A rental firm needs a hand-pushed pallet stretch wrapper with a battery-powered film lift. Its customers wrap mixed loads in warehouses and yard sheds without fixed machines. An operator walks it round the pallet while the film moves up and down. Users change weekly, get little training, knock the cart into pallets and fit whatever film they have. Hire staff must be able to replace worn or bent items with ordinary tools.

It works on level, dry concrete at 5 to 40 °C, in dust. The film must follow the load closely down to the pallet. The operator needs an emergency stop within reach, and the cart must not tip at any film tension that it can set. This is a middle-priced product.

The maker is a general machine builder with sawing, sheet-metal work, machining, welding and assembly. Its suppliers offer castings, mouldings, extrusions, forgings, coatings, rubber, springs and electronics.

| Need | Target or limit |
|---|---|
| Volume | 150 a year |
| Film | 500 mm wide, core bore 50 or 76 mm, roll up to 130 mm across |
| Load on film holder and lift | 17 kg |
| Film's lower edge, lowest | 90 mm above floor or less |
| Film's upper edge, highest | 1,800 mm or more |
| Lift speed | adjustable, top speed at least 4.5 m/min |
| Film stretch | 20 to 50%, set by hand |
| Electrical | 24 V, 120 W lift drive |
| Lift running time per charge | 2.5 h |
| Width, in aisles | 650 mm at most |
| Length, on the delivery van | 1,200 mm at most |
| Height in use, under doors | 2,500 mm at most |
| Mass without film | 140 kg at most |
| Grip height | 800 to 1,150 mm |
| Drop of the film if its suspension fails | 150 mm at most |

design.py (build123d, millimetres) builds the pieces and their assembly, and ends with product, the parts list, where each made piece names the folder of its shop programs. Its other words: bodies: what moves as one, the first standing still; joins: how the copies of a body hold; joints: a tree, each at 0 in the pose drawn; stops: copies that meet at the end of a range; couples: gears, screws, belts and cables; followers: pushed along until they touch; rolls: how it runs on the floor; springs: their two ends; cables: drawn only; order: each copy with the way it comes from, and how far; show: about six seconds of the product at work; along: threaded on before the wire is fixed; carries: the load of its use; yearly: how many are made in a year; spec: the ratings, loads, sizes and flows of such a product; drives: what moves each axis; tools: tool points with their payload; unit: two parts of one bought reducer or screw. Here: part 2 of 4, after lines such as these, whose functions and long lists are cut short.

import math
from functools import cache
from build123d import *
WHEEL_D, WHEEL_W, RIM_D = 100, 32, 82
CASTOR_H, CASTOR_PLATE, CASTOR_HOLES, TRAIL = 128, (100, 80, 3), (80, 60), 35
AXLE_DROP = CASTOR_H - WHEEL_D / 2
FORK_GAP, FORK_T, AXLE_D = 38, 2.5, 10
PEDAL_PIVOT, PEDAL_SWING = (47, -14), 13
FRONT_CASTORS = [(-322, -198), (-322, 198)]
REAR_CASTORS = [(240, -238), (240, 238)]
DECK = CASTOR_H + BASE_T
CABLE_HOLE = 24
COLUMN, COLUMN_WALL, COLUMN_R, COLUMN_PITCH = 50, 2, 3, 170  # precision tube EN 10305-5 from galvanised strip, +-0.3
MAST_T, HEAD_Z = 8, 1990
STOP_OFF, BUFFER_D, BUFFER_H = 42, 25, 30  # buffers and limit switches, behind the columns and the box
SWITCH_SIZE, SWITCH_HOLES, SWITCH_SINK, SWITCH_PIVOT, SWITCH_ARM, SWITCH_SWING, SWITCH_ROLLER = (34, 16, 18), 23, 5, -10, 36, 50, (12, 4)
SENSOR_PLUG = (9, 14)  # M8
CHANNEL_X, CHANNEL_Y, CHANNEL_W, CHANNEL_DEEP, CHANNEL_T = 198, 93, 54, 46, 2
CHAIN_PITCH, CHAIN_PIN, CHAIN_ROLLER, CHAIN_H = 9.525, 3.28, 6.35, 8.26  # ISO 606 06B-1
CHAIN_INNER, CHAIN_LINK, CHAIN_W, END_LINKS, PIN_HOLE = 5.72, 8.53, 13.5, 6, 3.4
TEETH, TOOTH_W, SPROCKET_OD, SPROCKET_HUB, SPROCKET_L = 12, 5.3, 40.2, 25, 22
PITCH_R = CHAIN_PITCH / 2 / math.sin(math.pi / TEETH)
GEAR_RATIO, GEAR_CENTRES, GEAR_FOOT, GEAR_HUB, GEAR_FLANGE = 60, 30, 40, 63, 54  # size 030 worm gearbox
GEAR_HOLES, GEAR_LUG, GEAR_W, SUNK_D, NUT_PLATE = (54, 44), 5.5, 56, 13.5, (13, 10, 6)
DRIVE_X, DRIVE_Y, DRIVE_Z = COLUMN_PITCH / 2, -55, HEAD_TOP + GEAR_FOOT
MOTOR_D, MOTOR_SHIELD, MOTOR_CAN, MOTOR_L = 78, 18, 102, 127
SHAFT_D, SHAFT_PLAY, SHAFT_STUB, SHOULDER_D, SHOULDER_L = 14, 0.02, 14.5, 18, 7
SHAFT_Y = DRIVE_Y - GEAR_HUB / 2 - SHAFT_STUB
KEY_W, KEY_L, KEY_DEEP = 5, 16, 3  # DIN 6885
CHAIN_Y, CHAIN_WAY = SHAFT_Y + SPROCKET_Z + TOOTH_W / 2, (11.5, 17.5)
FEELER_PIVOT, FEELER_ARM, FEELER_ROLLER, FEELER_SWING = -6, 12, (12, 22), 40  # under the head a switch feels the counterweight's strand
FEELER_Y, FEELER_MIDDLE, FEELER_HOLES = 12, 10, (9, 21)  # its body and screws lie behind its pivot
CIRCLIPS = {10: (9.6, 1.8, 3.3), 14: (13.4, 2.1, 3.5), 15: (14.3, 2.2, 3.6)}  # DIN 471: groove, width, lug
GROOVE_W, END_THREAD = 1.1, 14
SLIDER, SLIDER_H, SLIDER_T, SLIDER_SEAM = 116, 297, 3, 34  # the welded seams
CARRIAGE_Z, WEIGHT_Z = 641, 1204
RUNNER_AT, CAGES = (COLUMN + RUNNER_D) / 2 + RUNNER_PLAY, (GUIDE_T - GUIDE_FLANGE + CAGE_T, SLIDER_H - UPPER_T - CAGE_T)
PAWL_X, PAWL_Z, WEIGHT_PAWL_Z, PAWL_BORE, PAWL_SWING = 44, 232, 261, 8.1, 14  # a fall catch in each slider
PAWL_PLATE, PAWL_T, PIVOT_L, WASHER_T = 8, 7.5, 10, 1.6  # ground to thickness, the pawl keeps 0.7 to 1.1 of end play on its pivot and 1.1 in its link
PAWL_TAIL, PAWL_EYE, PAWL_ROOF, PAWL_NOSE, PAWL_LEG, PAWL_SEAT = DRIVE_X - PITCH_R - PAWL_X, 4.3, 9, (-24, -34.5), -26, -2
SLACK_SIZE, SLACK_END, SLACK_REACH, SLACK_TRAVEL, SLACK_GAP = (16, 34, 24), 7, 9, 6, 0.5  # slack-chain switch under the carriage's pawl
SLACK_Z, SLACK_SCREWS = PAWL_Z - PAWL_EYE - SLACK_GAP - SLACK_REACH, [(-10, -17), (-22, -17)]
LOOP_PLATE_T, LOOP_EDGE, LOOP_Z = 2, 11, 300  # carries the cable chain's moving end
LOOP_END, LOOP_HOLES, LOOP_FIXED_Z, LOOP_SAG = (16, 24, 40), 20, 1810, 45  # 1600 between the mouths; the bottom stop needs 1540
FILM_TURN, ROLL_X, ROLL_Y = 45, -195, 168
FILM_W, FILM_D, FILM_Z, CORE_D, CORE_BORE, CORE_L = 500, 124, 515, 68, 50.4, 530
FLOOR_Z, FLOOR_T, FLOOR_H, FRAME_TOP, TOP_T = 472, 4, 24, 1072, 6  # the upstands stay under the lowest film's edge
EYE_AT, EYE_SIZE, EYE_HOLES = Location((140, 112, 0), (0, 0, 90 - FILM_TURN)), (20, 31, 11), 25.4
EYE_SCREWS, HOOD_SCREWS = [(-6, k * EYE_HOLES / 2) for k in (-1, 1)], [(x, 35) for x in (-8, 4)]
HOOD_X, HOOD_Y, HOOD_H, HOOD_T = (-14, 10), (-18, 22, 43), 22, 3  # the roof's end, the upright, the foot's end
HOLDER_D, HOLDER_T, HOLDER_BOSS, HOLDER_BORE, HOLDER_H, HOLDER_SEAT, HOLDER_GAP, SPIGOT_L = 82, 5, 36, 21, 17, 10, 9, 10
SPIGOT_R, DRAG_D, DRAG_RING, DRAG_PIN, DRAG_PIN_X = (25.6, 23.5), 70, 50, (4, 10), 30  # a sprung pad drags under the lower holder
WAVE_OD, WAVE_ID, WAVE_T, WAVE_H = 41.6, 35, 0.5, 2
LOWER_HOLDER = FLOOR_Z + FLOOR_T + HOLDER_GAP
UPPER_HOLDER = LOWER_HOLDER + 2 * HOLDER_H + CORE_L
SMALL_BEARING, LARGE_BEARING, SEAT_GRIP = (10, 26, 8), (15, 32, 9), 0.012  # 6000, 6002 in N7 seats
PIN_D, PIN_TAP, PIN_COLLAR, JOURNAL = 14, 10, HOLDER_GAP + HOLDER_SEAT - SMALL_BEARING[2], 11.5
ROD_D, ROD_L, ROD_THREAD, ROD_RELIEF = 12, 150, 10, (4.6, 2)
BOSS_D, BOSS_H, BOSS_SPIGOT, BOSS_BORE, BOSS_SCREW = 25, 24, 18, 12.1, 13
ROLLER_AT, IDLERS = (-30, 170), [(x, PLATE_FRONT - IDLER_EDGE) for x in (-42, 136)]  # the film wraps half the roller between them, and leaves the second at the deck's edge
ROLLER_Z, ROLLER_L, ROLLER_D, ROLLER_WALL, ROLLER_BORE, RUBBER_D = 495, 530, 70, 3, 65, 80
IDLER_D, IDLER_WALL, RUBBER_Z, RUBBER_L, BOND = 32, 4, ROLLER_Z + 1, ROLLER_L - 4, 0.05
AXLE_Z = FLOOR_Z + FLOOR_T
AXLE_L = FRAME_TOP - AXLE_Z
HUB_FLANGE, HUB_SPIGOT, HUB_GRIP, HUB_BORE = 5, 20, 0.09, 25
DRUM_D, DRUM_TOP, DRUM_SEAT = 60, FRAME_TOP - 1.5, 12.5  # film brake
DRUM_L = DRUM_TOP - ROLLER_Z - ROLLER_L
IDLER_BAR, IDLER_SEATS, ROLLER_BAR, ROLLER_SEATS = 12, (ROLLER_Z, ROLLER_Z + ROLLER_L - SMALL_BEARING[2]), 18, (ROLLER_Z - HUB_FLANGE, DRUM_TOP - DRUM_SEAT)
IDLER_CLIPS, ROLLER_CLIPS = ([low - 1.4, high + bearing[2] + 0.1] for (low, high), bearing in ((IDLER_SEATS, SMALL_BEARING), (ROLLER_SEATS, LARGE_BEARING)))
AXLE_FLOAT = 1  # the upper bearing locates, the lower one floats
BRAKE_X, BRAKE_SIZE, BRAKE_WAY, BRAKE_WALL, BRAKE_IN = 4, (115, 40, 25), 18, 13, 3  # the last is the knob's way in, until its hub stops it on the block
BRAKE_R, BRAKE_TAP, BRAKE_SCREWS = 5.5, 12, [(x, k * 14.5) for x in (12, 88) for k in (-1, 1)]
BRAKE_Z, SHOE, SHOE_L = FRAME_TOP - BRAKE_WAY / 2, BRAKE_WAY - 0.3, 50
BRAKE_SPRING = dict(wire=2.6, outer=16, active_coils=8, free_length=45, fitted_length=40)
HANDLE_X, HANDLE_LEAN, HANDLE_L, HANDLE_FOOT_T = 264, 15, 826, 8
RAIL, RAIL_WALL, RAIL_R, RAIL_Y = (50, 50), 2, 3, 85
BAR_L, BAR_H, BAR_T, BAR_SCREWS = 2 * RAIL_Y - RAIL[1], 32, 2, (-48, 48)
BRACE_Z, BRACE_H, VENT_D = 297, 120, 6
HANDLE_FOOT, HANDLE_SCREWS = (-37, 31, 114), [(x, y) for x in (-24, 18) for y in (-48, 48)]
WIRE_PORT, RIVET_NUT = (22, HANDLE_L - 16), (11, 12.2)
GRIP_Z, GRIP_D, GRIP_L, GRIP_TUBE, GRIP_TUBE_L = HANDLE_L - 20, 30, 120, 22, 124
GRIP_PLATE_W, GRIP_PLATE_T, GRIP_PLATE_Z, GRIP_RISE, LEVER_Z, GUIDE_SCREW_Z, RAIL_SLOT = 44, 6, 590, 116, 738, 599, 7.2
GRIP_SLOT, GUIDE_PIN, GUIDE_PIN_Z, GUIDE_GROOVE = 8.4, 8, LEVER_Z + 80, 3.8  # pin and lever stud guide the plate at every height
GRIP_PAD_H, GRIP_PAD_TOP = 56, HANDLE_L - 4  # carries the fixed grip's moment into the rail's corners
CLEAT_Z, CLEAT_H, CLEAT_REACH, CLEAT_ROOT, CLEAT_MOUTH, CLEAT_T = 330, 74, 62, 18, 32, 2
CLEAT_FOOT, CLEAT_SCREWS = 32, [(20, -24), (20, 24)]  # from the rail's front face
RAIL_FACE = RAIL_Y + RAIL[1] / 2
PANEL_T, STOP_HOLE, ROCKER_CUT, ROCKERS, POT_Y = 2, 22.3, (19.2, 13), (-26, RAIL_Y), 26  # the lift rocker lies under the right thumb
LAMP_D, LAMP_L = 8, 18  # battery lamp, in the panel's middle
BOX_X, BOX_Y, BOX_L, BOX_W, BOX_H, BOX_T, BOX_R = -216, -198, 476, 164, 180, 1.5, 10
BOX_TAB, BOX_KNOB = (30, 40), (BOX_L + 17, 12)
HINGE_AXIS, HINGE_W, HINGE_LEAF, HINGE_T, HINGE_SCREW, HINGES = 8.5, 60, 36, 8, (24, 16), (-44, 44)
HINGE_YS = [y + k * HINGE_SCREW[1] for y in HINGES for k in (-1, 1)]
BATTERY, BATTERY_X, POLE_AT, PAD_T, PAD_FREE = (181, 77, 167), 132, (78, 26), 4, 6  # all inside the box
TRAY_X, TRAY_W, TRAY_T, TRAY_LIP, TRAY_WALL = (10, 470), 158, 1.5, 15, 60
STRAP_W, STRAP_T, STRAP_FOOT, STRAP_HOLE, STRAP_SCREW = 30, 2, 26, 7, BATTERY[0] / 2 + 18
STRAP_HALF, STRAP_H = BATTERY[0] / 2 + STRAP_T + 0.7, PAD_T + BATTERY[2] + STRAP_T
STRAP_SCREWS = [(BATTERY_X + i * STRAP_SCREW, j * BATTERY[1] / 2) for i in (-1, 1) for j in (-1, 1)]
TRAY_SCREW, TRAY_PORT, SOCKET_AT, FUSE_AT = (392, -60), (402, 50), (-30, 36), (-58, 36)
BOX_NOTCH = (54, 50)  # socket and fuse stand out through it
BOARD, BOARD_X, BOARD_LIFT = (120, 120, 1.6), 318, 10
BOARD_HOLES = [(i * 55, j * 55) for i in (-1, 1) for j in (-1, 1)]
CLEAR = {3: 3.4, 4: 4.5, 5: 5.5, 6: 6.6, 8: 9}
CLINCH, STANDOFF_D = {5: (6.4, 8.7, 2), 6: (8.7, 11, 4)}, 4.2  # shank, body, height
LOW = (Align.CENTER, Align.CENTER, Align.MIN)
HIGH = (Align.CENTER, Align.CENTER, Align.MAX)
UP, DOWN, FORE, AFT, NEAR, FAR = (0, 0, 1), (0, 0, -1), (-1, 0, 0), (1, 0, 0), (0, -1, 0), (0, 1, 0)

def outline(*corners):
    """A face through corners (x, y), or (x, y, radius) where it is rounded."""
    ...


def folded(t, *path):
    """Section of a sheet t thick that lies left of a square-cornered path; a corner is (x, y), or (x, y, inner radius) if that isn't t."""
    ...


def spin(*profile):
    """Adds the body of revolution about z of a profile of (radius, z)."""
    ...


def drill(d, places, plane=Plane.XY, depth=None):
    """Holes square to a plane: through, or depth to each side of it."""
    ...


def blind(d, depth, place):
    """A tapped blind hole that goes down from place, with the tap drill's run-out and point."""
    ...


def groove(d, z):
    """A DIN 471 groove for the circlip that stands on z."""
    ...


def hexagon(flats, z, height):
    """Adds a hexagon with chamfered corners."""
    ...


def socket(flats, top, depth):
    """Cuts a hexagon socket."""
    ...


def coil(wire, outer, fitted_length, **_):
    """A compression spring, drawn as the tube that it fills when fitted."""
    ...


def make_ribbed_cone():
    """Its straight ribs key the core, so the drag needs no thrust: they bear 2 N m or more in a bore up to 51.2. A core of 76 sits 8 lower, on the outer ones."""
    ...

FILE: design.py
def make_drag_pad():
    """z = 0 lies on the wave washer, whose 75 N give the roll 0.9 N m of drag: it keeps the film tight on the brake roller and the roll from running on."""
    r, bore, top, pilot = DRAG_D / 2, PIN_D / 2 + 0.25, HOLDER_GAP - WAVE_H, WAVE_ID / 2 - 0.3
    with BuildPart() as pad:
        spin((bore, -1), (pilot - 0.3, -1), (pilot, -0.7), (pilot, 0), (r, 0), (r, top), (DRAG_RING / 2, top), (DRAG_RING / 2 - 1, top - 1), (bore, top - 1))
        drill(CLEAR[DRAG_PIN[0]], [(DRAG_PIN_X, 0)])
    return pad.part


def make_roll_pin():
    r, top = SMALL_BEARING[0] / 2, PIN_COLLAR + JOURNAL
    with BuildPart() as pin:
        spin((0, 0), (PIN_D / 2, 0), (PIN_D / 2, PIN_COLLAR), (r, PIN_COLLAR), (r, top - 0.6), (r - 0.6, top), (0, top))
        groove(SMALL_BEARING[0], PIN_COLLAR + SMALL_BEARING[2] + 0.1)
        blind(6, PIN_TAP, Rot(180, 0, 0))
    return pin.part


def make_clamp_rod():
    """z = 0 is the shoulder that bears on the upper holder's bearing."""
    r, top, neck, run_out = SMALL_BEARING[0] / 2, ROD_L + ROD_THREAD, ROD_RELIEF[0] / 2, ROD_L + ROD_RELIEF[1]
    with BuildPart() as rod:
        spin((0, -JOURNAL), (r - 0.6, -JOURNAL), (r, 0.6 - JOURNAL), (r, 0), (ROD_D / 2, 0), (ROD_D / 2, ROD_L - 0.6), (ROD_D / 2 - 0.6, ROD_L), (neck, ROD_L), (neck, run_out), (3, run_out), (3, top - 0.7), (neck, top), (0, top))
        groove(SMALL_BEARING[0], -SMALL_BEARING[2] - 1.1)
    return rod.part


def make_rod_boss():
    r, bore, low = BOSS_D / 2, BOSS_BORE / 2, 1 - TOP_T
    with BuildPart() as boss:
        spin((bore + 0.5, low), (BOSS_SPIGOT / 2 - 0.5, low), (BOSS_SPIGOT / 2, low + 0.5), (BOSS_SPIGOT / 2, 0), (r, 0), (r, BOSS_H - 1), (r - 1, BOSS_H), (bore + 0.5, BOSS_H), (bore, BOSS_H - 0.5), (bore, low + 0.5))
        drill(5, [(0, BOSS_SCREW)], Plane.YZ.offset(-r), r)
    return boss.part


def seated_tube(d, wall, seat, depth):
    r, bore, s = d / 2, d / 2 - wall, seat / 2
    spin((s + 0.5, 0), (r, 0), (r, ROLLER_L), (s + 0.5, ROLLER_L), (s, ROLLER_L - 0.5), (s, ROLLER_L - depth), (bore, ROLLER_L - depth), (bore, depth), (s, depth), (s, 0.5))


def make_idler_tube():
    with BuildPart() as tube:
        seated_tube(IDLER_D, IDLER_WALL, SMALL_BEARING[1] - SEAT_GRIP, SMALL_BEARING[2])
    return tube.part


def make_roller_tube():
    with BuildPart() as tube:
        seated_tube(ROLLER_D, ROLLER_WALL, ROLLER_BORE, HUB_SPIGOT + 2)
    return tube.part


def make_roller_rubber():
    with BuildPart() as rubber:
        Cylinder(RUBBER_D / 2, RUBBER_L, align=LOW)
        Hole(ROLLER_D / 2 + BOND)
    return rubber.part


def axle(bearing, bar, seats, clips):
    r, low, high = bearing[0] / 2, seats[0] + bearing[2] + AXLE_FLOAT - AXLE_Z, seats[1] - AXLE_Z
    spin((0, 0), (r - 0.6, 0), (r, 0.6), (r, low), (bar / 2, low), (bar / 2, high), (r, high), (r, AXLE_L - 0.6), (r - 0.6, AXLE_L), (0, AXLE_L))
    for z in clips:
        groove(bearing[0], z - AXLE_Z)
    blind(6, END_THREAD, Rot(180, 0, 0))
    blind(6, END_THREAD, Pos(0, 0, AXLE_L))


def make_idler_axle():
    with BuildPart() as rod:
        axle(SMALL_BEARING, IDLER_BAR, IDLER_SEATS, IDLER_CLIPS)
    return rod.part


def make_roller_axle():
    with BuildPart() as rod:
        axle(LARGE_BEARING, ROLLER_BAR, ROLLER_SEATS, ROLLER_CLIPS)
    return rod.part


def roller_end(outside, shoulder, depth):
    """A plug for the roller's tube: z = 0 is its outer face, with the bearing's seat."""
    spigot, seat, end = (ROLLER_BORE + HUB_GRIP) / 2, (LARGE_BEARING[1] - SEAT_GRIP) / 2, shoulder + HUB_SPIGOT
    spin((seat + 0.5, 0), *outside, (ROLLER_D / 2, shoulder), (spigot, shoulder), (spigot, end - 1.5), (spigot - 0.6, end), (HUB_BORE / 2, end), (HUB_BORE / 2, depth), (seat, depth), (seat, 0.5))


def make_roller_hub():
    with BuildPart() as hub:
        roller_end([(ROLLER_D / 2 - 1, 0), (ROLLER_D / 2, 1)], HUB_FLANGE, LARGE_BEARING[2])
    return hub.part


def make_brake_drum():
    r, flange = DRUM_D / 2, DRUM_L - HUB_FLANGE
    with BuildPart() as drum:
        roller_end([(r - 0.5, 0), (r, 0.5), (r, flange), (ROLLER_D / 2, flange)], DRUM_L, DRUM_SEAT)
    return drum.part


def make_brake_block():
    """Its top, z = 0, lies under the top plate, which closes the way of shoe and spring."""
    length = BRAKE_SIZE[0]
    with BuildPart() as block:
        Box(*BRAKE_SIZE, align=(Align.MIN, Align.CENTER, Align.MAX))
        with BuildSketch():
            add(outline((0, -BRAKE_WAY / 2), (length - BRAKE_WALL, -BRAKE_WAY / 2, BRAKE_R), (length - BRAKE_WALL, BRAKE_WAY / 2, BRAKE_R), (0, BRAKE_WAY / 2)))
        extrude(amount=-BRAKE_WAY, mode=Mode.SUBTRACT)
        for place in BRAKE_SCREWS:
            blind(5, BRAKE_TAP, Pos(*place))
        drill(8, [(0, -BRAKE_WAY / 2)], Plane.YZ.offset(length), BRAKE_WALL + 2)
    return block.part


def make_brake_shoe():
    """x = 0 is the middle of its hollow face on the drum."""
    with BuildPart() as shoe:
        with BuildSketch():
            add(outline((-3, -SHOE / 2), (SHOE_L, -SHOE / 2, 1), (SHOE_L, SHOE / 2, 1), (-3, SHOE / 2)))
            with Locations((-DRUM_D / 2, 0)):
                Circle(DRUM_D / 2, mode=Mode.SUBTRACT)
        extrude(amount=SHOE)
    return shoe.part


def make_brake_spring():
    return coil(**BRAKE_SPRING)


# ================================================================ handle
def box_tube(w, h, start, length):
    corners = lambda inset: [(i * (w / 2 - inset), j * (h / 2 - inset), RAIL_R - inset) for i, j in ((-1, -1), (1, -1), (1, 1), (-1, 1))]
    extrude(Pos(0, 0, start) * Face(outline(*corners(0)).outer_wire(), [outline(*corners(RAIL_WALL)).outer_wire()]), length, dir=UP)


def rail(inner):
    """A rail, mitred to stand on the foot; inner is the side of the other rail."""
    box_tube(*RAIL, -10, HANDLE_L + 10)
    split(bisect_by=Plane.XY.rotated((0, -HANDLE_LEAN, 0)))
    drill(VENT_D, [(0, BRACE_Z)], Plane.XZ.offset(-inner * RAIL[1] / 2), 2 * RAIL_WALL)  # vents the brace
    drill(WIRE_PORT[0], [(0, WIRE_PORT[1])], Plane.XZ.offset(-inner * RAIL[1] / 2), 2 * RAIL_WALL)


def make_far_rail():
    with BuildPart() as tube:
        rail(-1)
        drill(4, [(x - RAIL[0] / 2, CLEAT_Z + z) for x, z in CLEAT_SCREWS], Plane.XZ.offset(-RAIL[1] / 2), 2 * RAIL_WALL)
    return tube.part


def make_near_rail():
    outside = Plane.XZ.offset(RAIL[1] / 2)
    with BuildPart() as tube:
        rail(1)
        with Locations(outside.location * Pos(0, LEVER_Z)):  # flush rivet nut of the lever
            CounterSinkHole(RIVET_NUT[0] / 2, RIVET_NUT[1] / 2, 2 * RAIL_WALL, 90)
        drill(GUIDE_PIN, [(0, GUIDE_PIN_Z)], outside, 2 * RAIL_WALL)
        with BuildSketch(outside):  # way of the grip plate's guide screw
            with Locations((0, GUIDE_SCREW_Z + GRIP_RISE / 2)):
                SlotCenterToCenter(GRIP_RISE + 2, RAIL_SLOT, rotation=90)
        extrude(amount=-RAIL_WALL, mode=Mode.SUBTRACT)
    return tube.part


def make_guide_pin():
    """Welded from inside the rail; z = 0 is the rail's outer face."""
    with BuildPart() as pin:
        with Locations((0, 0, GUIDE_GROOVE - 0.3)):
            Cylinder(GUIDE_PIN / 2, GUIDE_PIN, align=HIGH)
    return pin.part


def make_handle_brace():
    with BuildPart() as tube:
        box_tube(RAIL[0], BRACE_H, -BAR_L / 2, BAR_L)
    return tube.part


def make_handle_bar():
    half = RAIL[0] / 2
    with BuildPart() as bar:
        with BuildSketch(Plane.XZ):
            add(folded(BAR_T, (-half, BAR_H), (-half, 0), (half, 0), (half, BAR_H)))
        extrude(amount=BAR_L / 2, both=True)
        drill(CLEAR[4], [(0, y) for y in BAR_SCREWS])
    return bar.part


def make_handle_foot():
    front, rear, half = HANDLE_FOOT
    with BuildPart() as foot:
        with BuildSketch():
            add(outline((front, -half, 6), (rear, -half, 6), (rear, half, 6), (front, half, 6)))
        extrude(amount=HANDLE_FOOT_T)
        drill(CLEAR[8], HANDLE_SCREWS)
        drill(CABLE_HOLE + 8, [(0, -RAIL_Y), (0, RAIL_Y)])  # cable way and drain
    return foot.part


def make_control_panel():
    with BuildPart() as panel:
        with BuildSketch():
            RectangleRounded(RAIL[0], 2 * RAIL_FACE, RAIL_R)
            with Locations(*[(0, y) for y in ROCKERS]):
                Rectangle(*ROCKER_CUT, mode=Mode.SUBTRACT)
        extrude(amount=PANEL_T)
        drill(STOP_HOLE, [(0, -RAIL_Y)])
        drill(7.3, [(0, POT_Y)])
        drill(LAMP_D + 0.2, [(0, 0)])
        drill(3, [(0, POT_Y + 7.8)])  # the potentiometer's tab
        drill(CLEAR[4], [(0, y) for y in BAR_SCREWS])
    return panel.part


def make_grip_plate():
    with BuildPart() as plate:
        with BuildSketch():
            with Locations((0, GRIP_PLATE_Z)):
                RectangleRounded(GRIP_PLATE_W, HANDLE_L - GRIP_PLATE_Z, 5, align=(Align.CENTER, Align.MIN))
            with Locations((0, LEVER_Z - GRIP_RISE / 2)):
                SlotCenterToCenter(GRIP_RISE - 0.3, GRIP_SLOT, rotation=90, mode=Mode.SUBTRACT)
        extrude(amount=GRIP_PLATE_T)
        with BuildSketch():  # the slot goes on as a groove in the back, for the guide pin
            with Locations((0, (LEVER_Z + GUIDE_PIN_Z) / 2)):
                SlotCenterToCenter(GUIDE_PIN_Z - LEVER_Z + 1, GRIP_SLOT, rotation=90)
        extrude(amount=GUIDE_GROOVE, mode=Mode.SUBTRACT)
        drill(6, [(0, GUIDE_SCREW_Z)])
    return plate.part


def make_grip_pad():
    """As thick as the sliding grip's plate; the origin is on the grip's axis."""
    with BuildPart() as pad:
        with BuildSketch():
            with Locations((0, GRIP_PAD_TOP - GRIP_Z)):
                RectangleRounded(GRIP_PLATE_W, GRIP_PAD_H, 5, align=(Align.CENTER, Align.MAX))
        extrude(amount=GRIP_PLATE_T)
        drill(VENT_D, [(0, 0)])  # marks the tube's place
    return pad.part


def make_film_cleat():
    """The film's roped end wedges in its notch. Its foot lies on the far rail, y = 0, and its wing in line with the rail's front, x = 0."""
    half, mouth = CLEAT_H / 2, CLEAT_MOUTH / 2
    with BuildPart() as cleat:
        with BuildSketch():
            add(folded(CLEAT_T, (0, CLEAT_REACH), (0, 0), (CLEAT_FOOT, 0)))
        extrude(amount=half, both=True)
        fillet(cleat.edges().filter_by(Axis.Y).group_by(Axis.X)[-1], 5)
        with BuildSketch(Plane.YZ):
            add(outline((0, -half), (CLEAT_REACH, -half, 3), (CLEAT_REACH, -mouth, 24), (CLEAT_ROOT, 0, 1), (CLEAT_REACH, mouth, 24), (CLEAT_REACH, half, 3), (0, half)))
        extrude(amount=CLEAT_FOOT, mode=Mode.INTERSECT)
        drill(CLEAR[4], CLEAT_SCREWS, Plane.XZ)
    return cleat.part


def make_grip_tube():
    with BuildPart() as tube:
        Cylinder(GRIP_TUBE / 2, GRIP_TUBE_L, align=LOW)
        Hole(GRIP_TUBE / 2 - RAIL_WALL)
    return tube.part


# ================================================================ battery box
def make_box_wrap():
    """Front, top and rear of the cover in one strip, with the tab for its knob."""
    r, bend = BOX_R - BOX_T, 2 * BOX_T
    with BuildPart() as wrap:
        with BuildSketch(Plane.XZ):
            add(folded(BOX_T, (BOX_L, bend), (BOX_L, BOX_H, r), (0, BOX_H, r), (0, 0)))
        extrude(amount=BOX_W / 2, both=True)
        with BuildSketch(Plane.XZ.offset(-BOX_KNOB[1])):
            add(folded(BOX_T, (BOX_L + BOX_TAB[0], BOX_T), (BOX_L, BOX_T), (BOX_L, bend)))
        extrude(amount=BOX_TAB[1] / 2, both=True)
        fillet(wrap.edges().filter_by(Axis.Z).group_by(Axis.X)[-1], 8)
        drill(CLEAR[5] + 1, [BOX_KNOB])
        drill(CLINCH[5][0], [(y, HINGE_AXIS + HINGE_SCREW[0]) for y in HINGE_YS], Plane.YZ, bend)
        with BuildSketch(Plane.YZ.offset(BOX_L)):  # vents for the charging gas, notch for socket and fuse
            with Locations((0, BOX_H - 50)):
                with GridLocations(0, 12, 1, 3):
                    SlotOverall(80, 4)
            with Locations(((SOCKET_AT[0] + FUSE_AT[0]) / 2, 0)):
                RectangleRounded(BOX_NOTCH[0], 2 * BOX_NOTCH[1], 8)
        extrude(amount=-BOX_T, mode=Mode.SUBTRACT)
    return wrap.part


def make_box_side():
    r = BOX_R - BOX_T
    with BuildPart() as side:
        with BuildSketch():
            add(outline((BOX_T, 0), (BOX_L - BOX_T, 0), (BOX_L - BOX_T, BOX_H - BOX_T, r), (BOX_T, BOX_H - BOX_T, r)))
        extrude(amount=BOX_T)
    return side.part


def make_battery_tray():
    """Carries batteries, board, fuse and charging socket."""
    (front, rear), half, bend = TRAY_X, TRAY_W / 2, 2 * TRAY_T
    wall = Plane.YZ.offset(rear)
    with BuildPart() as tray:
        with BuildSketch(Plane.XZ):
            add(folded(TRAY_T, (front, 0), (rear, 0), (rear, TRAY_WALL)))
        extrude(amount=half - bend, both=True)
        fillet(tray.edges().filter_by(Axis.X).group_by(Axis.Z)[-1], 6)
        with BuildSketch(Plane.YZ.offset(BATTERY_X)):  # lips beside the batteries
            add(folded(TRAY_T, (-half, TRAY_LIP), (-half, 0), (half, 0), (half, TRAY_LIP)))
        extrude(amount=BATTERY[0] / 2, both=True)
        drill(STRAP_HOLE, STRAP_SCREWS + [TRAY_SCREW], depth=bend)
        drill(CABLE_HOLE + 8, [TRAY_PORT], depth=bend)
        drill(STANDOFF_D, [(BOARD_X + x, y) for x, y in BOARD_HOLES], depth=bend)
        drill(16.2, [SOCKET_AT, FUSE_AT], wall, bend)
    return tray.part


def make_battery_pad():
    """The straps squeeze it by a third."""
    with BuildPart() as pad:
        with BuildSketch():
            RectangleRounded(BATTERY[0] - 4, 2 * BATTERY[1] - 4, 5)
        extrude(amount=PAD_FREE)
    return pad.part


def make_battery_strap():
    half, top = STRAP_HALF, STRAP_H
    with BuildPart() as strap:
        with BuildSketch(Plane.XZ):
            add(folded(STRAP_T, (half + STRAP_FOOT, STRAP_T), (half, STRAP_T), (half, top), (-half, top), (-half, STRAP_T), (-half - STRAP_FOOT, STRAP_T)))
        extrude(amount=STRAP_W / 2, both=True)
        drill(STRAP_HOLE, [(k * STRAP_SCREW, 0) for k in (-1, 1)])
    return strap.part


def make_lift_board():
    with BuildPart() as board:
        Box(*BOARD, align=LOW)
        drill(3.2, BOARD_HOLES)
    return board.part


# ================================================================ bought units
def castor_plate():
    length, width, t = CASTOR_PLATE
    extrude(outline(*[(i * length / 2, j * width / 2, 10) for i, j in ((-1, -1), (1, -1), (1, 1), (-1, 1))]), t, dir=DOWN)
    with GridLocations(*CASTOR_HOLES, 2, 2):
        Hole(CLEAR[8] / 2)


def wheel_axle(x):
    """Adds the axle bolt with its head and nut, and the rib pressed into each leg."""
    leg = FORK_GAP / 2 + FORK_T
    for side in (-1, 1):
        face = Plane.XZ.offset(side * leg)
        extrude(face * outline((x - 15, -17), (x + 9, -17), (x + 9, -AXLE_DROP - 10, 6), (x - 9, -AXLE_DROP - 10, 6)), 1.5, dir=(0, -side, 0))
        extrude(face * Face(Wire.make_polygon([Vector(x, -AXLE_DROP) + Vector(7.5, 0).rotate(Axis.Z, 60 * k) for k in range(6)])), 6.5, dir=(0, -side, 0))
    with Locations(Location((x, 0, -AXLE_DROP), (90, 0, 0))):
        Cylinder(AXLE_D / 2, 2 * leg)


def make_swivel_plate():
    with BuildPart() as plate:
        castor_plate()
        spin((0, -3), (30, -3), (35, -7.8), (6, -7.8), (6, -15.7), (10, -15.7), (8, -18.5), (0, -18.5))  # upper race and king pin
    return plate.part


def make_swivel_fork():
    leg, back, low = FORK_GAP / 2 + FORK_T, TRAIL + 12, -AXLE_DROP - 14
    with BuildPart() as fork:
        with BuildSketch(Plane.XY.offset(-13)):
            add(outline((-40, -leg, leg), (back, -leg), (back, leg), (-40, leg, leg)))
        extrude(amount=low + 13)
        with BuildSketch(Plane.XY.offset(-13 - FORK_T)):
            add(outline((FORK_T - 40, -FORK_GAP / 2, FORK_GAP / 2), (back, -FORK_GAP / 2), (back, FORK_GAP / 2), (FORK_T - 40, FORK_GAP / 2, FORK_GAP / 2)))
        extrude(amount=low, mode=Mode.SUBTRACT)
        with BuildSketch(Plane.XZ):
            add(outline((-41, 0), (-41, -20), (TRAIL - 13, low, 10), (back + 0.5, low, 10), (back + 0.5, 0)))
        extrude(amount=leg, both=True, mode=Mode.INTERSECT)
        spin((0, -8), (35, -8), (37, -10), (37, -13), (0, -13))  # lower race
        Hole(6.1)
        wheel_axle(TRAIL)
    return fork.part


def make_fixed_fork():
    low = -AXLE_DROP - 14
    with BuildPart() as fork:
        castor_plate()
        for side in (-1, 1):
            with BuildSketch(Plane.XZ.offset(side * (FORK_GAP + FORK_T) / 2)):
                add(outline((-50, -1), (-50, -16), (-14, low, 10), (14, low, 10), (56, -20, 4), (56, -4), (50, -1)))
            extrude(amount=FORK_T / 2, both=True)
        wheel_axle(0)
        with Locations(Location((PEDAL_PIVOT[0], 0, PEDAL_PIVOT[1]), (90, 0, 0))):
            Cylinder(3, FORK_GAP + FORK_T)
    return fork.part


def make_brake_pedal():
    """About its pivot: the pad reaches back, the tongue hangs behind the tyre."""
    with BuildPart() as pedal:
        with BuildSketch(Plane.XZ):
            Circle(7)
            add(outline((0, 6), (26, 2, 6), (36, -8, 6), (68, -19, 1), (67, -22, 1), (34, -11, 8), (24, -6, 6), (7, -6, 3), (6.5, -36, 1), (2.5, -36, 1), (-2, -3)))
            Circle(3.1, mode=Mode.SUBTRACT)
        extrude(amount=FORK_GAP / 2 - 0.3, both=True)
    return pedal.part


def make_tyre():
    half = WHEEL_W / 2
    with BuildPart() as tyre:
        spin((RIM_D / 2 + BOND, -half), (WHEEL_D / 2, -half, 7), (WHEEL_D / 2, half, 7), (RIM_D / 2 + BOND, half))
    return tyre.part


def make_wheel_centre():
    r, hub, rim = RIM_D / 2, FORK_GAP / 2 - 0.2, WHEEL_W / 2 - 0.5
    with BuildPart() as centre:
        spin((AXLE_D / 2 + 0.05, -hub), (11, -hub), (16, -7, 2), (r - 7, -7, 2), (r - 4, -rim), (r, -rim), (r, rim), (r - 4, rim), (r - 7, 7, 2), (16, 7, 2), (11, hub), (AXLE_D / 2 + 0.05, hub))
        with BuildSketch():  # windows between the spokes
            with PolarLocations(25, 4):
                SlotOverall(21, 12, rotation=90)
        extrude(amount=hub, both=True, mode=Mode.SUBTRACT)
    return centre.part


def make_gearbox_case():
    """The origin is on the output axis, y; the worm lies along x above it."""
    half, top, side = GEAR_FOOT, GEAR_CENTRES + 27, GEAR_W / 2
    worm = Plane.YZ.shift_origin((0, 0, GEAR_CENTRES))
    with BuildPart() as case:
        with BuildSketch(Plane.XZ):  # rim with the mounting flanges
            add(outline((-half, -half, 3), (half, -half, 3), (half, top - 3, 3), (17, top - 3), (8, top - 9, 6), (-8, top - 9, 6), (-17, top - 3), (-half, top - 3, 3)))
        extrude(amount=side, both=True)
        for way in (-1, 1):
            with BuildSketch(Plane.XZ.offset(way * side)):
                add(outline((GEAR_LUG - half, GEAR_LUG - half, 1), (half - GEAR_LUG, GEAR_LUG - half, 1), (half - GEAR_LUG, top - 14, 3), (GEAR_LUG - half, top - 14, 3)))
            extrude(amount=-way * 12, mode=Mode.SUBTRACT)
        with BuildSketch(Plane.XZ):  # output boss with its four lugs, and the filler
            Circle(28)
            with PolarLocations(32.5, 4):
                Circle(5.5)
                Rectangle(9, 11, align=(Align.MAX, Align.CENTER))
            with Locations((-17, 36)):
                Circle(6)
        extrude(amount=side + 1, both=True)
        with BuildSketch(Plane.XZ):  # ribs from the boss to the rim
            for turn in (-30, 210):
                with Locations(Rot(0, 0, turn)):
                    Rectangle(half + 2, 3, align=(Align.MIN, Align.CENTER))
        extrude(amount=side - 2, both=True)
        housing = outline((0, 1 - half), (20.5, 1 - half), (20.5, GEAR_FLANGE - 7), (40, GEAR_FLANGE - 7), (40, GEAR_FLANGE), (0, GEAR_FLANGE))
        add(worm * Solid.revolve(Plane.XZ * housing, 360, Axis.Z))  # worm housing with the motor flange, IEC 56 B14
        with Locations(worm.offset(GEAR_FLANGE - 7)):  # heads of the motor's screws
            with PolarLocations(32.5, 4, 45):
                Cylinder(4.25, 5, align=HIGH)
        with Locations(*[(i * GEAR_HOLES[0] / 2, j * GEAR_HOLES[1] / 2, top - 3) for i in (-1, 1) for j in (-1, 1)]):
            Cylinder(5.5, 3, align=LOW)
            Hole(3.25, 12)
        drill(6.5, [(i * GEAR_HOLES[0] / 2, j * GEAR_HOLES[1] / 2) for i in (-1, 1) for j in (-1, 1)], Plane.XY.offset(-half), GEAR_LUG + 1)
        for way in (-1, 1):
            drill(5, [(32.5, 0), (0, 32.5), (-32.5, 0), (0, -32.5), (-17, 36)], Plane.XZ.offset(way * (side + 1)), 8)
        drill(47, [(0, 0)], Plane.XZ)  # bearings and seals of the output
        drill(54, [(0, 0)], Plane.XZ, 12)
        drill(26, [(0, 0)], worm)
        drill(35, [(0, 0)], worm.offset(GEAR_FLANGE), GEAR_FLANGE - 27)
    return case.part


def ring(bore, outside, width):
    with BuildPart() as piece:
        Cylinder(outside / 2, width, align=LOW)
        Hole(bore / 2)
    return piece.part


def make_output_seal():
    """DIN 3760 A 25 x 47 x 7; its lip faces the oil at z = 0."""
    with BuildPart() as seal:
        spin((23.6, 0), (23.6, 7), (13.2, 7), (13.2, 3.5), (12, 1.5), (13.2, 0.3), (15, 0.3), (15, 5), (21.6, 5), (21.6, 0))
    return seal.part


def make_gearbox_cap():
    with BuildPart() as cap:
        spin((0, 0), (13, 0), (13, 4), (15, 4), (15, 4.8), (0, 4.8))
    return cap.part


def make_worm():
    """Drawn at its pitch diameter, along z; the motor's shaft enters its hollow end."""
    with BuildPart() as worm:
        spin((0, -35), (4.95, -35), (4.95, -26), (7.4, -26), (7.4, 24), (8.45, 24), (8.45, GEAR_FLANGE - 2), (4.5, GEAR_FLANGE - 2), (4.5, GEAR_FLANGE - 20), (0, GEAR_FLANGE - 20))
    return worm.part


def keyway(length):
    with Locations((0, 0, length / 2)):
        Box(SHAFT_D / 2 + 2.3, KEY_W, 3 * length, align=(Align.MIN, Align.CENTER, Align.CENTER), mode=Mode.SUBTRACT)


def make_worm_wheel():
    """Bronze rim at its pitch diameter on the hollow hub, bore 14 H8."""
    bore, half = SHAFT_D / 2, GEAR_HUB / 2
    with BuildPart() as wheel:
        spin((bore, -half), (12.45, -half), (12.45, -12.9), (16, -12.9), (16, -8), (22.4, -8), (22.4, 8), (16, 8), (16, 12.9), (12.45, 12.9), (12.45, half), (bore, half))
        keyway(GEAR_HUB)
    return wheel.part


def make_motor_shield():
    r = MOTOR_D / 2
    with BuildPart() as shield:
        spin((5.5, 0), (40, 0), (40, 4), (31, 4), (31, 10), (r, 11), (r, MOTOR_SHIELD), (15, MOTOR_SHIELD), (15, 8), (5.5, 8))
        with Locations((0, 0, 4)):
            with PolarLocations(33, 4, 45):
                Cylinder(5.5, 7, align=LOW)
    return shield.part


def make_motor_stator():
    r = MOTOR_D / 2
    with BuildPart() as stator:
        spin((r - 3, MOTOR_SHIELD), (r, MOTOR_SHIELD), (r, MOTOR_CAN - 1), (r - 1, MOTOR_CAN), (28, MOTOR_CAN), (28, MOTOR_CAN - 3), (r - 3, MOTOR_CAN - 3))
        with BuildSketch(Plane.XY.offset(26)):  # two ferrite shells
            Circle(r - 2)
            Circle(26.5, mode=Mode.SUBTRACT)
            Rectangle(22, MOTOR_D, mode=Mode.SUBTRACT)
        extrude(amount=64)
    return stator.part


def make_motor_end_cap():
    with BuildPart() as cap:
        spin((28, MOTOR_CAN), (32, MOTOR_CAN), (31, MOTOR_L, 3), (0, MOTOR_L), (0, MOTOR_L - 2), (11, MOTOR_L - 2), (11, MOTOR_L - 10), (28, MOTOR_L - 10))
    return cap.part


def make_motor_rotor():
    with BuildPart() as rotor:  # shaft, winding heads, iron and commutator
        spin((0, -20), (4.5, -20), (4.5, 0), (4.95, 0), (4.95, 20), (20, 20, 4), (20, 28), (26, 28), (26, 88), (20, 88), (20, 97, 4), (12, 97), (12, MOTOR_L - 13), (3.95, MOTOR_L - 13), (3.95, MOTOR_L - 3), (0, MOTOR_L - 3))
    return rotor.part


def make_motor_plug():
    """Angle plug under the end cap, in the motor's axes: -x is down; its gland points to the gearbox."""
    with BuildPart() as plug:
        with Locations((-MOTOR_D / 2, 0, MOTOR_CAN - 18)):
            Box(24, 27, 27, align=(Align.MAX, Align.CENTER, Align.MIN))
        fillet(plug.edges(), 2)
        with Locations((-32, 0, MOTOR_CAN + 1)):
            Box(12, 22, 15, align=(Align.MAX, Align.CENTER, Align.MIN))
        with Locations((-MOTOR_D / 2 - 11, 0, MOTOR_CAN - 18)):
            Cylinder(9.5, 14, align=HIGH)
            Cylinder(7.5, 22, align=HIGH)
    return plug.part


def make_brush_cap():
    with BuildPart() as cap:
        spin((0, 0), (7, 0), (7, 3.5), (6, 4.5), (0, 4.5))
        with Locations((0, 0, 4.5)):
            Box(9, 1.2, 2, mode=Mode.SUBTRACT)
    return cap.part


def make_sprocket():
    r, seat = SPROCKET_OD / 2, 0.505 * CHAIN_ROLLER
    with BuildPart() as sprocket:
        spin((SHAFT_D / 2, 0), (r - 4, 0), (r, 1.2), (r, TOOTH_W - 1.2), (r - 4, TOOTH_W), (SPROCKET_HUB / 2, TOOTH_W), (SPROCKET_HUB / 2, SPROCKET_L), (SHAFT_D / 2, SPROCKET_L))
        with BuildSketch():
            with PolarLocations(PITCH_R, TEETH):
                Circle(seat)
                Polygon((-1.1, -seat + 0.2), (3, -seat - 1.3), (3, seat + 1.3), (-1.1, seat - 0.2), align=None)
        extrude(amount=TOOTH_W, mode=Mode.SUBTRACT)
        keyway(SPROCKET_L)
    return sprocket.part

def make_chain_end():
    """The connecting link and the next links of the lift chain, along y from the first pin."""
    plate = (CHAIN_LINK - CHAIN_INNER) / 2
    with BuildPart() as chain:
        for k in range(END_LINKS):
            for side in (-1, 1):
                with BuildSketch(Plane.XY.offset(side * (CHAIN_INNER if k % 2 else CHAIN_LINK + 0.1) / 2)):
                    with Locations((0, (k + 0.5) * CHAIN_PITCH)):
                        SlotCenterToCenter(CHAIN_PITCH, CHAIN_H, rotation=90)
                extrude(amount=side * plate)
        with Locations(*[(0, k * CHAIN_PITCH) for k in range(END_LINKS)]):
            Cylinder(CHAIN_PIN / 2, CHAIN_W)
        with Locations(*[(0, (k + 1) * CHAIN_PITCH) for k in range(END_LINKS)]):
            Cylinder(CHAIN_ROLLER / 2, CHAIN_INNER)
    return chain.part


def make_connecting_link():
    with BuildPart() as link:
        for side in (-1, 1):
            with BuildSketch(Plane.XY.offset(side * (CHAIN_LINK + 0.1) / 2)):
                with Locations((0, CHAIN_PITCH / 2)):
                    SlotCenterToCenter(CHAIN_PITCH, CHAIN_H, rotation=90)
            extrude(amount=side * (CHAIN_LINK - CHAIN_INNER) / 2)
        with Locations((0, 0), (0, CHAIN_PITCH)):
            Cylinder(CHAIN_PIN / 2, CHAIN_W)
    return link.part


def make_loop_end():
    """End link of the cable chain; its back, x = 0, takes two M3 screws."""
    deep, wide, high = LOOP_END
    with BuildPart() as link:
        Box(deep, wide, high, align=(Align.MAX, Align.CENTER, Align.CENTER))
        fillet(link.edges().filter_by(Axis.Z), 1.5)
        with Locations((-deep / 2 - 2, 0, 0)):
            Box(8, wide - 6, high, mode=Mode.SUBTRACT)
        drill(3, [(0, k * LOOP_HOLES / 2) for k in (-1, 1)], Plane.YZ, 7)
    return link.part


def sensor_plug(x, y, z, way):
    """Adds the M8 plug that a sensor's lead ends in."""
    with Locations(Plane((x, y, z), z_dir=way)):
        Cylinder(SENSOR_PLUG[0] / 2, SENSOR_PLUG[1], align=LOW)


def switch_body(middle, holes, pivot, plug):
    """Its lever's shaft lies at x = 0; its plug stands on the face that looks that way."""
    length, width, high = SWITCH_SIZE
    with BuildPart() as body:
        with Locations((middle, 0)):
            Box(length, width, high, align=HIGH)
        fillet(body.edges().filter_by(Axis.Z), 2)
        sensor_plug(middle + plug[0] * length / 2, plug[1] * width / 2, -high / 2, plug)
        with Locations(*[Location((x, 0, -high), (180, 0, 0)) for x in holes]):
            CounterBoreHole(CLEAR[4] / 2, 3.8, SWITCH_SINK)
        drill(5.1, [(0, pivot)], Plane.XZ.offset(width / 2), 12)
    return body.part


def make_switch_body():
    return switch_body(0, (-SWITCH_HOLES / 2, SWITCH_HOLES / 2), SWITCH_PIVOT, AFT)


def make_chain_switch():
    return switch_body(FEELER_MIDDLE, FEELER_HOLES, FEELER_PIVOT, FAR)


def roller_lever(pivot, arm, dip, roller):
    """In the switch body's axes; it points dip degrees under the level."""
    side = Plane.XZ.offset(SWITCH_SIZE[1] / 2 + 0.5).location * Pos(0, pivot) * Rot(0, 0, 180 + dip)
    with BuildPart() as lever:
        with BuildSketch(side):
            with Locations((arm / 2, 0)):
                SlotCenterToCenter(arm, 8)
        extrude(amount=2.5)
        with Locations(side):
            Cylinder(2.5, 12, align=HIGH)
            with Locations((arm, 0, 2.5)):
                Cylinder(roller[0] / 2, roller[1], align=LOW)
    return lever.part


def make_switch_lever():
    return roller_lever(SWITCH_PIVOT, SWITCH_ARM, SWITCH_SWING, SWITCH_ROLLER)


def make_chain_lever():
    """Its roller runs on the edges of the chain's straight plates. The taut strand gives 1 mm to its 4 N and holds it plumb; a slack one is pushed aside, and at 4 mm the contact opens."""
    return roller_lever(FEELER_PIVOT, FEELER_ARM, 90, FEELER_ROLLER)


def make_slack_switch():
    """The origin is where the plunger leaves it; its side lies on the carriage."""
    deep, length, high = SLACK_SIZE
    with BuildPart() as body:
        with Locations((0, SLACK_END, 0)):
            Box(deep, length, high, align=(Align.CENTER, Align.MAX, Align.MAX))
        fillet(body.edges().filter_by(Axis.X), 2)
        sensor_plug(0, 0, -high, DOWN)
        with Locations(*[Location((deep / 2, y, z), (0, 90, 0)) for y, z in SLACK_SCREWS]):
            CounterBoreHole(CLEAR[4] / 2, 3.8, SWITCH_SINK)
        drill(6.1, [(0, 0)], depth=10 + SLACK_TRAVEL)
    return body.part


def make_slack_plunger():
    with BuildPart() as plunger:
        spin((0, -10), (3, -10), (3, SLACK_REACH, 0.5), (0, SLACK_REACH))
    return plunger.part


def make_buffer():
    with BuildPart() as buffer:
        spin((0, -BUFFER_H), (BUFFER_D / 2, -BUFFER_H, 3), (BUFFER_D / 2, 0), (3, 0), (3, MAST_T - 1), (0, MAST_T - 1))
    return buffer.part


def make_photocell():
    """Looks along +x."""
    with BuildPart() as eye:
        Box(*EYE_SIZE, align=HIGH)
        fillet(eye.edges().filter_by(Axis.X), 1.5)
        with Locations(*[Location((EYE_SIZE[0] / 2, k * 5, -EYE_SIZE[2] / 2), (0, 90, 0)) for k in (-1, 1)]):
            Cylinder(3.5, 1.5)
        sensor_plug(-EYE_SIZE[0] / 2, 0, -EYE_SIZE[2] / 2 - 0.5, FORE)
        drill(3.2, EYE_SCREWS)
    return eye.part


def make_film():
    return ring(CORE_D, FILM_D, FILM_W)


def make_film_core():
    """The ribs have pressed their grooves into its lower end, and the upper spigot has flared its mouth."""
    bore, mouth = CORE_BORE / 2, SPIGOT_R[0]
    flare = SPIGOT_L * (mouth - bore) / (mouth - SPIGOT_R[1])
    with BuildPart() as core:
        spin((bore, 0), (CORE_D / 2, 0), (CORE_D / 2, CORE_L), (mouth, CORE_L), (bore, CORE_L - flare))
        add(Pos(0, 0, HOLDER_T - HOLDER_H) * make_ribbed_cone(), mode=Mode.SUBTRACT)
    return core.part


def make_wave_washer():
    """At its working height; it is 4 high when free."""
    wave, turns = (WAVE_H - WAVE_T) / 2, [math.radians(10 * k) for k in range(36)]
    rims = [Edge.make_spline([(d / 2 * math.cos(a), d / 2 * math.sin(a), wave + wave * math.cos(3 * a)) for a in turns], periodic=True) for d in (WAVE_ID, WAVE_OD)]
    with BuildPart() as washer:
        extrude(Face.make_surface_from_curves(*rims), WAVE_T, dir=UP)
    return washer.part


def make_hinge_leaf(knuckles, pin):
    """A leaf along -x from the axis, y, with its seat at z = -HINGE_AXIS."""
    pitch = HINGE_W / 5
    with BuildPart() as leaf:
        with BuildSketch(Plane.XY.offset(-HINGE_AXIS)):
            add(outline((0, -HINGE_W / 2), (0, HINGE_W / 2), (-HINGE_LEAF, HINGE_W / 2, 5), (-HINGE_LEAF, -HINGE_W / 2, 5)))
        extrude(amount=HINGE_T)
        chamfer(leaf.edges().group_by(Axis.Z)[-1], 1)
        for k in range(-2, 3):
            with Locations(Location((0, k * pitch, 0), (90, 0, 0))):
                if k in knuckles:
                    Cylinder(HINGE_T, pitch - 0.3)
                else:
                    Cylinder(HINGE_T + 0.4, pitch + 0.3, mode=Mode.SUBTRACT)
        with Locations(Rot(90, 0, 0)):
            Cylinder(3 if pin else 3.1, HINGE_W - 0.3, mode=Mode.ADD if pin else Mode.SUBTRACT)
        with Locations(*[(-HINGE_SCREW[0], k * HINGE_SCREW[1], HINGE_T - HINGE_AXIS) for k in (-1, 1)]):
            CounterSinkHole(CLEAR[5] / 2, 5.6, counter_sink_angle=90)
    return leaf.part


def make_battery():
    with BuildPart() as battery:
        Box(*BATTERY, align=LOW)
        fillet(battery.edges(), 3)
        with Locations(*[(POLE_AT[0] + 2, k * (POLE_AT[1] + 1), BATTERY[2]) for k in (-1, 1)]):  # the poles lie sunk in two corners
            Box(24, 24, 14, align=HIGH, mode=Mode.SUBTRACT)
    return battery.part


def make_battery_pole():
    with BuildPart() as pole:  # post, ring terminal and M5 screw
        Cylinder(6, 6, align=LOW)
        hexagon(8, 6, 3.5)
    return pole.part


def make_panel_socket(front, back):
    """A 16 mm panel fitting with its nut: z = 0 is the panel's outer face."""
    with BuildPart() as fitting:
        spin((0, -back), (3, -back), (3, 5 - back), (8, 5 - back), (8, 0), (9.5, 0), (9.5, front), (6.6, front), (6.6, 2), (0, 2))
    return fitting.part


def make_stop_body():
    with BuildPart() as body:
        spin((0, -13), (11, -13), (11, 0), (14.75, 0), (14.75, 11, 1.2), (9.15, 11), (9.15, 5), (0, 5))
    return body.part


def make_stop_head():
    with BuildPart() as head:
        spin((0, 10), (9, 10), (9, 20), (20, 20, 1.5), (19.5, 37, 4), (0, 39))
        with Locations((0, 0, 20)):
            with PolarLocations(20.6, 18):  # flutes for the twist release
                Cylinder(1.6, 19, align=LOW, mode=Mode.SUBTRACT)
    return head.part


def make_stop_contacts():
    with BuildPart() as contacts:
        with Locations((0, 0, -13)):
            Box(29.5, 29.5, 6, align=HIGH)
            Box(9.7, 38, 34, align=HIGH)
        with Locations(*[(0, k * 14, -47) for k in (-1, 1)]):  # screw terminals
            Hole(3.25, 3)
    return contacts.part


def make_rocker_housing():
    length, width = ROCKER_CUT
    with BuildPart() as housing:
        Box(21, 15, 2, align=LOW)
        chamfer(housing.edges().group_by(Axis.Z)[-1], 0.5)
        Box(length - 0.3, width - 0.3, 12.5, align=HIGH)
        with BuildSketch(Plane.XZ):  # snap wedges
            Polygon((length / 2 - 0.2, -PANEL_T), (length / 2 + 0.55, -PANEL_T - 0.3), (length / 2 - 0.2, -8), align=None)
            mirror(about=Plane.YZ)
        extrude(amount=3, both=True)
        with Locations((0, 0, -4.6)):
            Box(length - 2.3, width - 1.7, 8, align=LOW, mode=Mode.SUBTRACT)
        drill(1.3, [(0, 1)], Plane.XZ, width / 2 - 0.4)
        with Locations(*[(x, 0, -12.5) for x in (-7, 0, 7)]):
            Box(0.8, 4.8, 7.5, align=HIGH)
    return housing.part


def make_rocker():
    with BuildPart() as rocker:
        with BuildSketch(Plane.XZ):
            Circle(8.3)
            Polygon((0, 1.5), (9, 3.5), (9, -2), (-9, -2), (-9, 3.5), align=None, mode=Mode.INTERSECT)
        extrude(amount=ROCKER_CUT[1] / 2 - 1, both=True)
        with Locations(Rot(90, 0, 0)):
            Cylinder(0.6, ROCKER_CUT[1] - 0.9)
    return rocker.part


def make_pot_body():
    """z = 0 lies on the panel's back; the lugs point to +x."""
    with BuildPart() as pot:
        spin((0, -8.5), (8.25, -8.5, 0.8), (8.25, 0), (3.5, 0), (3.5, 7), (3.06, 7), (3.06, -1.5), (0, -1.5))
        with Locations((6, 0, -2.6)):
            Box(12, 14, 1.4)
        with Locations(*[(8.5, y, -3.5) for y in (-5, 0, 5)]):
            Box(17, 2.2, 0.5)
        with Locations((0, 7.8, 0.5)):
            Box(2.4, 0.9, 2)
    return pot.part


def make_pot_shaft():
    with BuildPart() as shaft:
        spin((0, -1.4), (3, -1.4), (3, 14.5), (2.5, 15), (0, 15))
    return shaft.part


def make_speed_knob():
    with BuildPart() as knob:
        spin((8, 0), (10, 0), (9.5, 14, 1.5), (0, 14), (0, 12), (3, 12), (3, 4.5), (8, 4.5))
        with PolarLocations(10.3, 20):
            Cylinder(0.9, 14, align=LOW, mode=Mode.SUBTRACT)
    return knob.part


def make_lamp_bezel():
    with BuildPart() as bezel:
        spin((0, -LAMP_L), (LAMP_D / 2, -LAMP_L), (LAMP_D / 2, 0), (5, 0), (5, 1), (4.5, 1.5), (2.5, 1.5), (2.5, -2), (0, -2))
    return bezel.part


def make_lamp_lens():
    with BuildPart() as lens:
        spin((0, -2), (2.47, -2), (2.47, 2.5, 0.9), (0, 2.5))
    return lens.part


def make_grip():
    r, bore = GRIP_D / 2, GRIP_TUBE / 2 - 0.3
    with BuildPart() as grip:
        spin((bore, 0), (r + 2, 0), (r + 2, 4), (r, 5), (r, GRIP_L, 4), (0, GRIP_L), (0, GRIP_L - 4), (bore, GRIP_L - 4))
    return grip.part


def make_lever():
    """Handle of the clamping lever; z = 0 is the seat of its insert."""
    with BuildPart() as lever:
        for x, z, w, h in [(0, 22, 14, 11), (24, 27, 12, 9), (52, 37, 13, 9), (78, 43, 15, 9)]:
            with BuildSketch(Plane((x, 0, z), x_dir=FAR, z_dir=AFT)):
                Ellipse(w / 2, h / 2)
        loft()
        spin((0, 8), (11, 8), (9.7, 31, 2), (0, 31))
        drill(13.6, [(0, 0)], depth=17)
    return lever.part


def make_stud(d, length, head, high):
    """The steel insert of a knob or lever."""
    with BuildPart() as stud:
        spin((0, -length), (0.4 * d, -length), (d / 2, 0.1 * d - length), (d / 2, 0), (head / 2, 0), (head / 2, high), (0, high))
    return stud.part


def make_lever_insert():
    with BuildPart() as insert:
        add(make_stud(8, 25, 16, 8))
        Cylinder(6.8, 17, align=LOW)
    return insert.part


@cache
def make_star_knob(d, high, hub, insert):
    """DIN 6336; its insert fills the lower half."""
    with BuildPart() as knob:
        with BuildSketch(Plane.XY.offset(high / 2)) as star:
            Circle(d / 2)
            with PolarLocations(0.56 * d, 7):
                Circle(0.15 * d, mode=Mode.SUBTRACT)
            fillet(star.vertices(), 0.06 * d)
        extrude(amount=high / 2)
        with Locations((0, 0, high - 0.9 * d)):
            Sphere(0.9 * d, mode=Mode.INTERSECT)
        Cylinder(hub / 2, high / 2, align=LOW)
        Hole(insert / 2, high / 2)
    return knob.part


def make_ball_knob():
    with BuildPart() as ball:
        with Locations((0, 0, 8)):
            Sphere(10)
        split(bisect_by=Plane.XY)
        Hole(3, 12)
    return ball.part


def make_gland():
    with BuildPart() as gland:
        spin((0, -8), (8, -8), (8, 5.5), (10.6, 7), (10.6, 19), (7.6, 25), (0, 25))
        hexagon(19, 0, 3.5)
        Hole(3.6)
    return gland.part


@cache
def make_grommet(hole, bore, panel):
    """z = 0 is the panel's outer face."""
    r, lip = hole / 2, 0.59 * hole
    with BuildPart() as grommet:
        spin((bore / 2, 2, 0.8), (lip, 2, 0.8), (lip, 0), (r, 0), (r, -panel), (r + 1, -panel), (r + 1, -panel - 2, 0.8), (bore / 2, -panel - 2, 0.8))
    return grommet.part


# ================================================================ standard parts
HEXAGONS = {6: (10, 4, 5.2), 8: (13, 5.3, 6.8)}  # across flats, head, nut
KEY_SIZES = {3: 2.5, 4: 3, 5: 4, 6: 5, 8: 6}


def shank(d, length):
    spin((0, -length), (d / 2 - 0.1 * d, -length), (d / 2, 0.1 * d - length), (d / 2, 0), (0, 0))


@cache
def make_hex_screw(d, length):
    with BuildPart() as screw:
        shank(d, length)
        hexagon(HEXAGONS[d][0], 0, HEXAGONS[d][1])
    return screw.part


@cache
def make_cap_screw(d, length):
    r = {3: 5.5, 4: 7, 6: 10, 8: 13}[d] / 2
    with BuildPart() as screw:
        shank(d, length)
        spin((0, 0), (r, 0), (r, 0.9 * d), (r - 0.1 * d, d), (0, d))
        socket(KEY_SIZES[d], d, 0.55 * d)
    return screw.part


@cache
def make_button_screw(d, length):
    r, high = {3: 5.7, 4: 7.6, 5: 9.5, 6: 10.5, 8: 14}[d] / 2, 0.55 * d
    with BuildPart() as screw:
        shank(d, length)
        spin((0, 0), (r, 0), (r, 0.45 * high, 0.3 * high), (0.55 * r, high, 0.6 * high), (0, high))
        socket(0.65 * d, high, 0.35 * d)
    return screw.part


@cache
def make_sunk_screw(d, length):
    with BuildPart() as screw:
        shank(d, length)
        spin((0, 0), (1.12 * d, 0), (d / 2, -0.62 * d), (0, -0.62 * d))
        socket(0.65 * d, 0, 0.38 * d)
    return screw.part


def make_shoulder_screw():
    with BuildPart() as screw:
        shank(6, 11)
        spin((0, 0), (4, 0), (4, PIVOT_L), (6.5, PIVOT_L), (6.5, PIVOT_L + 5), (6, PIVOT_L + 5.5), (0, PIVOT_L + 5.5))
        socket(4, PIVOT_L + 5.5, 3.3)
    return screw.part


@cache
def make_nut(d, flats, high, insert=0):
    """With an insert: a nylon lock nut."""
    with BuildPart() as nut:
        hexagon(flats, 0, high)
        if insert:
            spin((0, high), (0.47 * flats, high), (0.4 * flats, high + insert), (0, high + insert))
        Hole(d / 2)
    return nut.part


@cache
def make_clinch_nut(d):
    shank_d, body, high = CLINCH[d]
    with BuildPart() as nut:
        spin((d / 2, -0.9), (shank_d / 2, -0.9), (shank_d / 2, 0), (body / 2, 0), (body / 2, high), (d / 2, high))
    return nut.part


def make_rivet_nut():
    with BuildPart() as nut:  # before it is set
        spin((4.5, 0), (6.1, 0), (5.5, -0.6), (5.5, -13), (4, -13), (4, -5), (4.5, -5))
    return nut.part


def make_tie_rod(length):
    with BuildPart() as rod:
        Cylinder(3, length, align=HIGH)
    return rod.part


def make_dowel(d, length):
    with BuildPart() as dowel:
        Cylinder(d / 2, length, align=LOW)
        chamfer(dowel.edges().filter_by(GeomType.CIRCLE), 0.1 * d)
    return dowel.part


def make_key():
    with BuildPart() as key:
        with BuildSketch():
            SlotOverall(KEY_L, KEY_W)
        extrude(amount=KEY_W)
    return key.part


@cache
def make_circlip(d):
    bore, wide, lug = CIRCLIPS[d]
    r = bore / 2
    with BuildPart() as clip:
        with BuildSketch():
            with Locations((0, 0.2 * wide)):
                Circle(r + 0.8 * wide)
            with Locations((0, -0.6 * r)):
                Rectangle(0.7 * d + 1.5, r + lug, align=(Align.CENTER, Align.MAX))
            Circle(r + lug, mode=Mode.INTERSECT)
            Circle(r, mode=Mode.SUBTRACT)
            Rectangle(0.23 * d, d + lug, align=(Align.CENTER, Align.MAX), mode=Mode.SUBTRACT)
        extrude(amount=1)
    return clip.part


def make_inner_ring(bearing):
    return ring(bearing[0], {10: 15.1, 15: 20.4}[bearing[0]], bearing[2])


def make_outer_ring(bearing):
    return ring({10: 15.2, 15: 20.5}[bearing[0]], *bearing[1:])


# ================================================================ places
def seat(x, y, z, way=UP, across=None):
    """A place whose z points along way."""
    return Plane((x, y, z), x_dir=across or (FAR if way[0] else AFT), z_dir=way).location


FILM = Rot(0, 0, FILM_TURN)
HANDLE = Location((HANDLE_X, 0, DECK + HANDLE_FOOT_T), (0, HANDLE_LEAN, 0))
BOX = Pos(BOX_X, BOX_Y, DECK)
CARRIAGE, WEIGHT = Pos(0, 0, CARRIAGE_Z), Pos(COLUMN_PITCH, 0, WEIGHT_Z)
GEARBOX = Pos(DRIVE_X, DRIVE_Y, DRIVE_Z)
WORM = GEARBOX * seat(0, 0, GEAR_CENTRES, AFT, UP)
MOTOR = WORM * Pos(0, 0, GEAR_FLANGE)
SHAFT = seat(DRIVE_X, SHAFT_Y, DRIVE_Z, FAR, UP)
PAWLS = [CARRIAGE * seat(PAWL_X, CHAIN_Y, PAWL_Z, NEAR), WEIGHT * seat(-PAWL_X, CHAIN_Y, WEIGHT_PAWL_Z, FAR, FORE)]
ANCHOR = PAWLS[1] * Pos(PAWL_TAIL, CHAIN_PITCH)
SLACK = CARRIAGE * Pos(SLIDER / 2 + SLACK_SIZE[0] / 2, CHAIN_Y, SLACK_Z)
RUNNERS = [CARRIAGE * Rot(0, 0, 90 * k) * seat(RUNNER_AT, 0, z, FAR) for z in CAGES for k in range(4)]
LOOP_ENDS = [CARRIAGE * Pos(SLIDER / 2, CHANNEL_Y, LOOP_Z), Pos(CHANNEL_X - CHANNEL_T, CHANNEL_Y, LOOP_FIXED_Z)]
HOLDERS = [FILM * Pos(ROLL_X, ROLL_Y, LOWER_HOLDER), FILM * seat(ROLL_X, ROLL_Y, UPPER_HOLDER, DOWN)]
HOOD = FILM * EYE_AT * Pos(0, 0, FRAME_TOP + TOP_T)
EYE = HOOD * Pos(0, 0, HOOD_H - HOOD_T)
ROD_KNOB = FILM * seat(ROLL_X - ROD_D / 2 - 16, ROLL_Y, FRAME_TOP + TOP_T + BOSS_SCREW, FORE)
BRAKE_KNOB = FILM * seat(BRAKE_X + BRAKE_SIZE[0] + BRAKE_IN, ROLLER_AT[1], BRAKE_Z, AFT)
BOX_KNOB_AT = BOX * Pos(*BOX_KNOB, BOX_T)
PANEL = HANDLE * Pos(0, 0, HANDLE_L + PANEL_T)
GRIP_PLATE = HANDLE * seat(0, -RAIL_FACE, 0, NEAR)
GRIP_PAD = HANDLE * seat(0, RAIL_FACE, GRIP_Z, FAR, FORE)
GRIPS = [GRIP_PAD * Pos(0, 0, GRIP_PLATE_T), GRIP_PLATE * Pos(0, GRIP_Z, GRIP_PLATE_T)]
CLEAT = HANDLE * Pos(-RAIL[0] / 2, RAIL_FACE, CLEAT_Z)
LEVER = GRIP_PLATE * Location((0, LEVER_Z, GRIP_PLATE_T + 1.6), (0, 0, -57))
WHEELS = [seat(x + TRAIL, y, WHEEL_D / 2, FAR) for x, y in FRONT_CASTORS] + [seat(x, y, WHEEL_D / 2, FAR) for x, y in REAR_CASTORS]
PEDAL = Pos(REAR_CASTORS[0][0] + PEDAL_PIVOT[0], REAR_CASTORS[0][1], CASTOR_H + PEDAL_PIVOT[1])
HINGE_AT = [BOX * Pos(-HINGE_AXIS, y, HINGE_AXIS) for y in HINGES]
BATTERIES = [BOX * Pos(BATTERY_X, k * BATTERY[1] / 2, TRAY_T + PAD_T) for k in (-1, 1)]
POLES = [b * Pos(POLE_AT[0], k * POLE_AT[1], BATTERY[2] - 14) for b in BATTERIES for k in (-1, 1)]
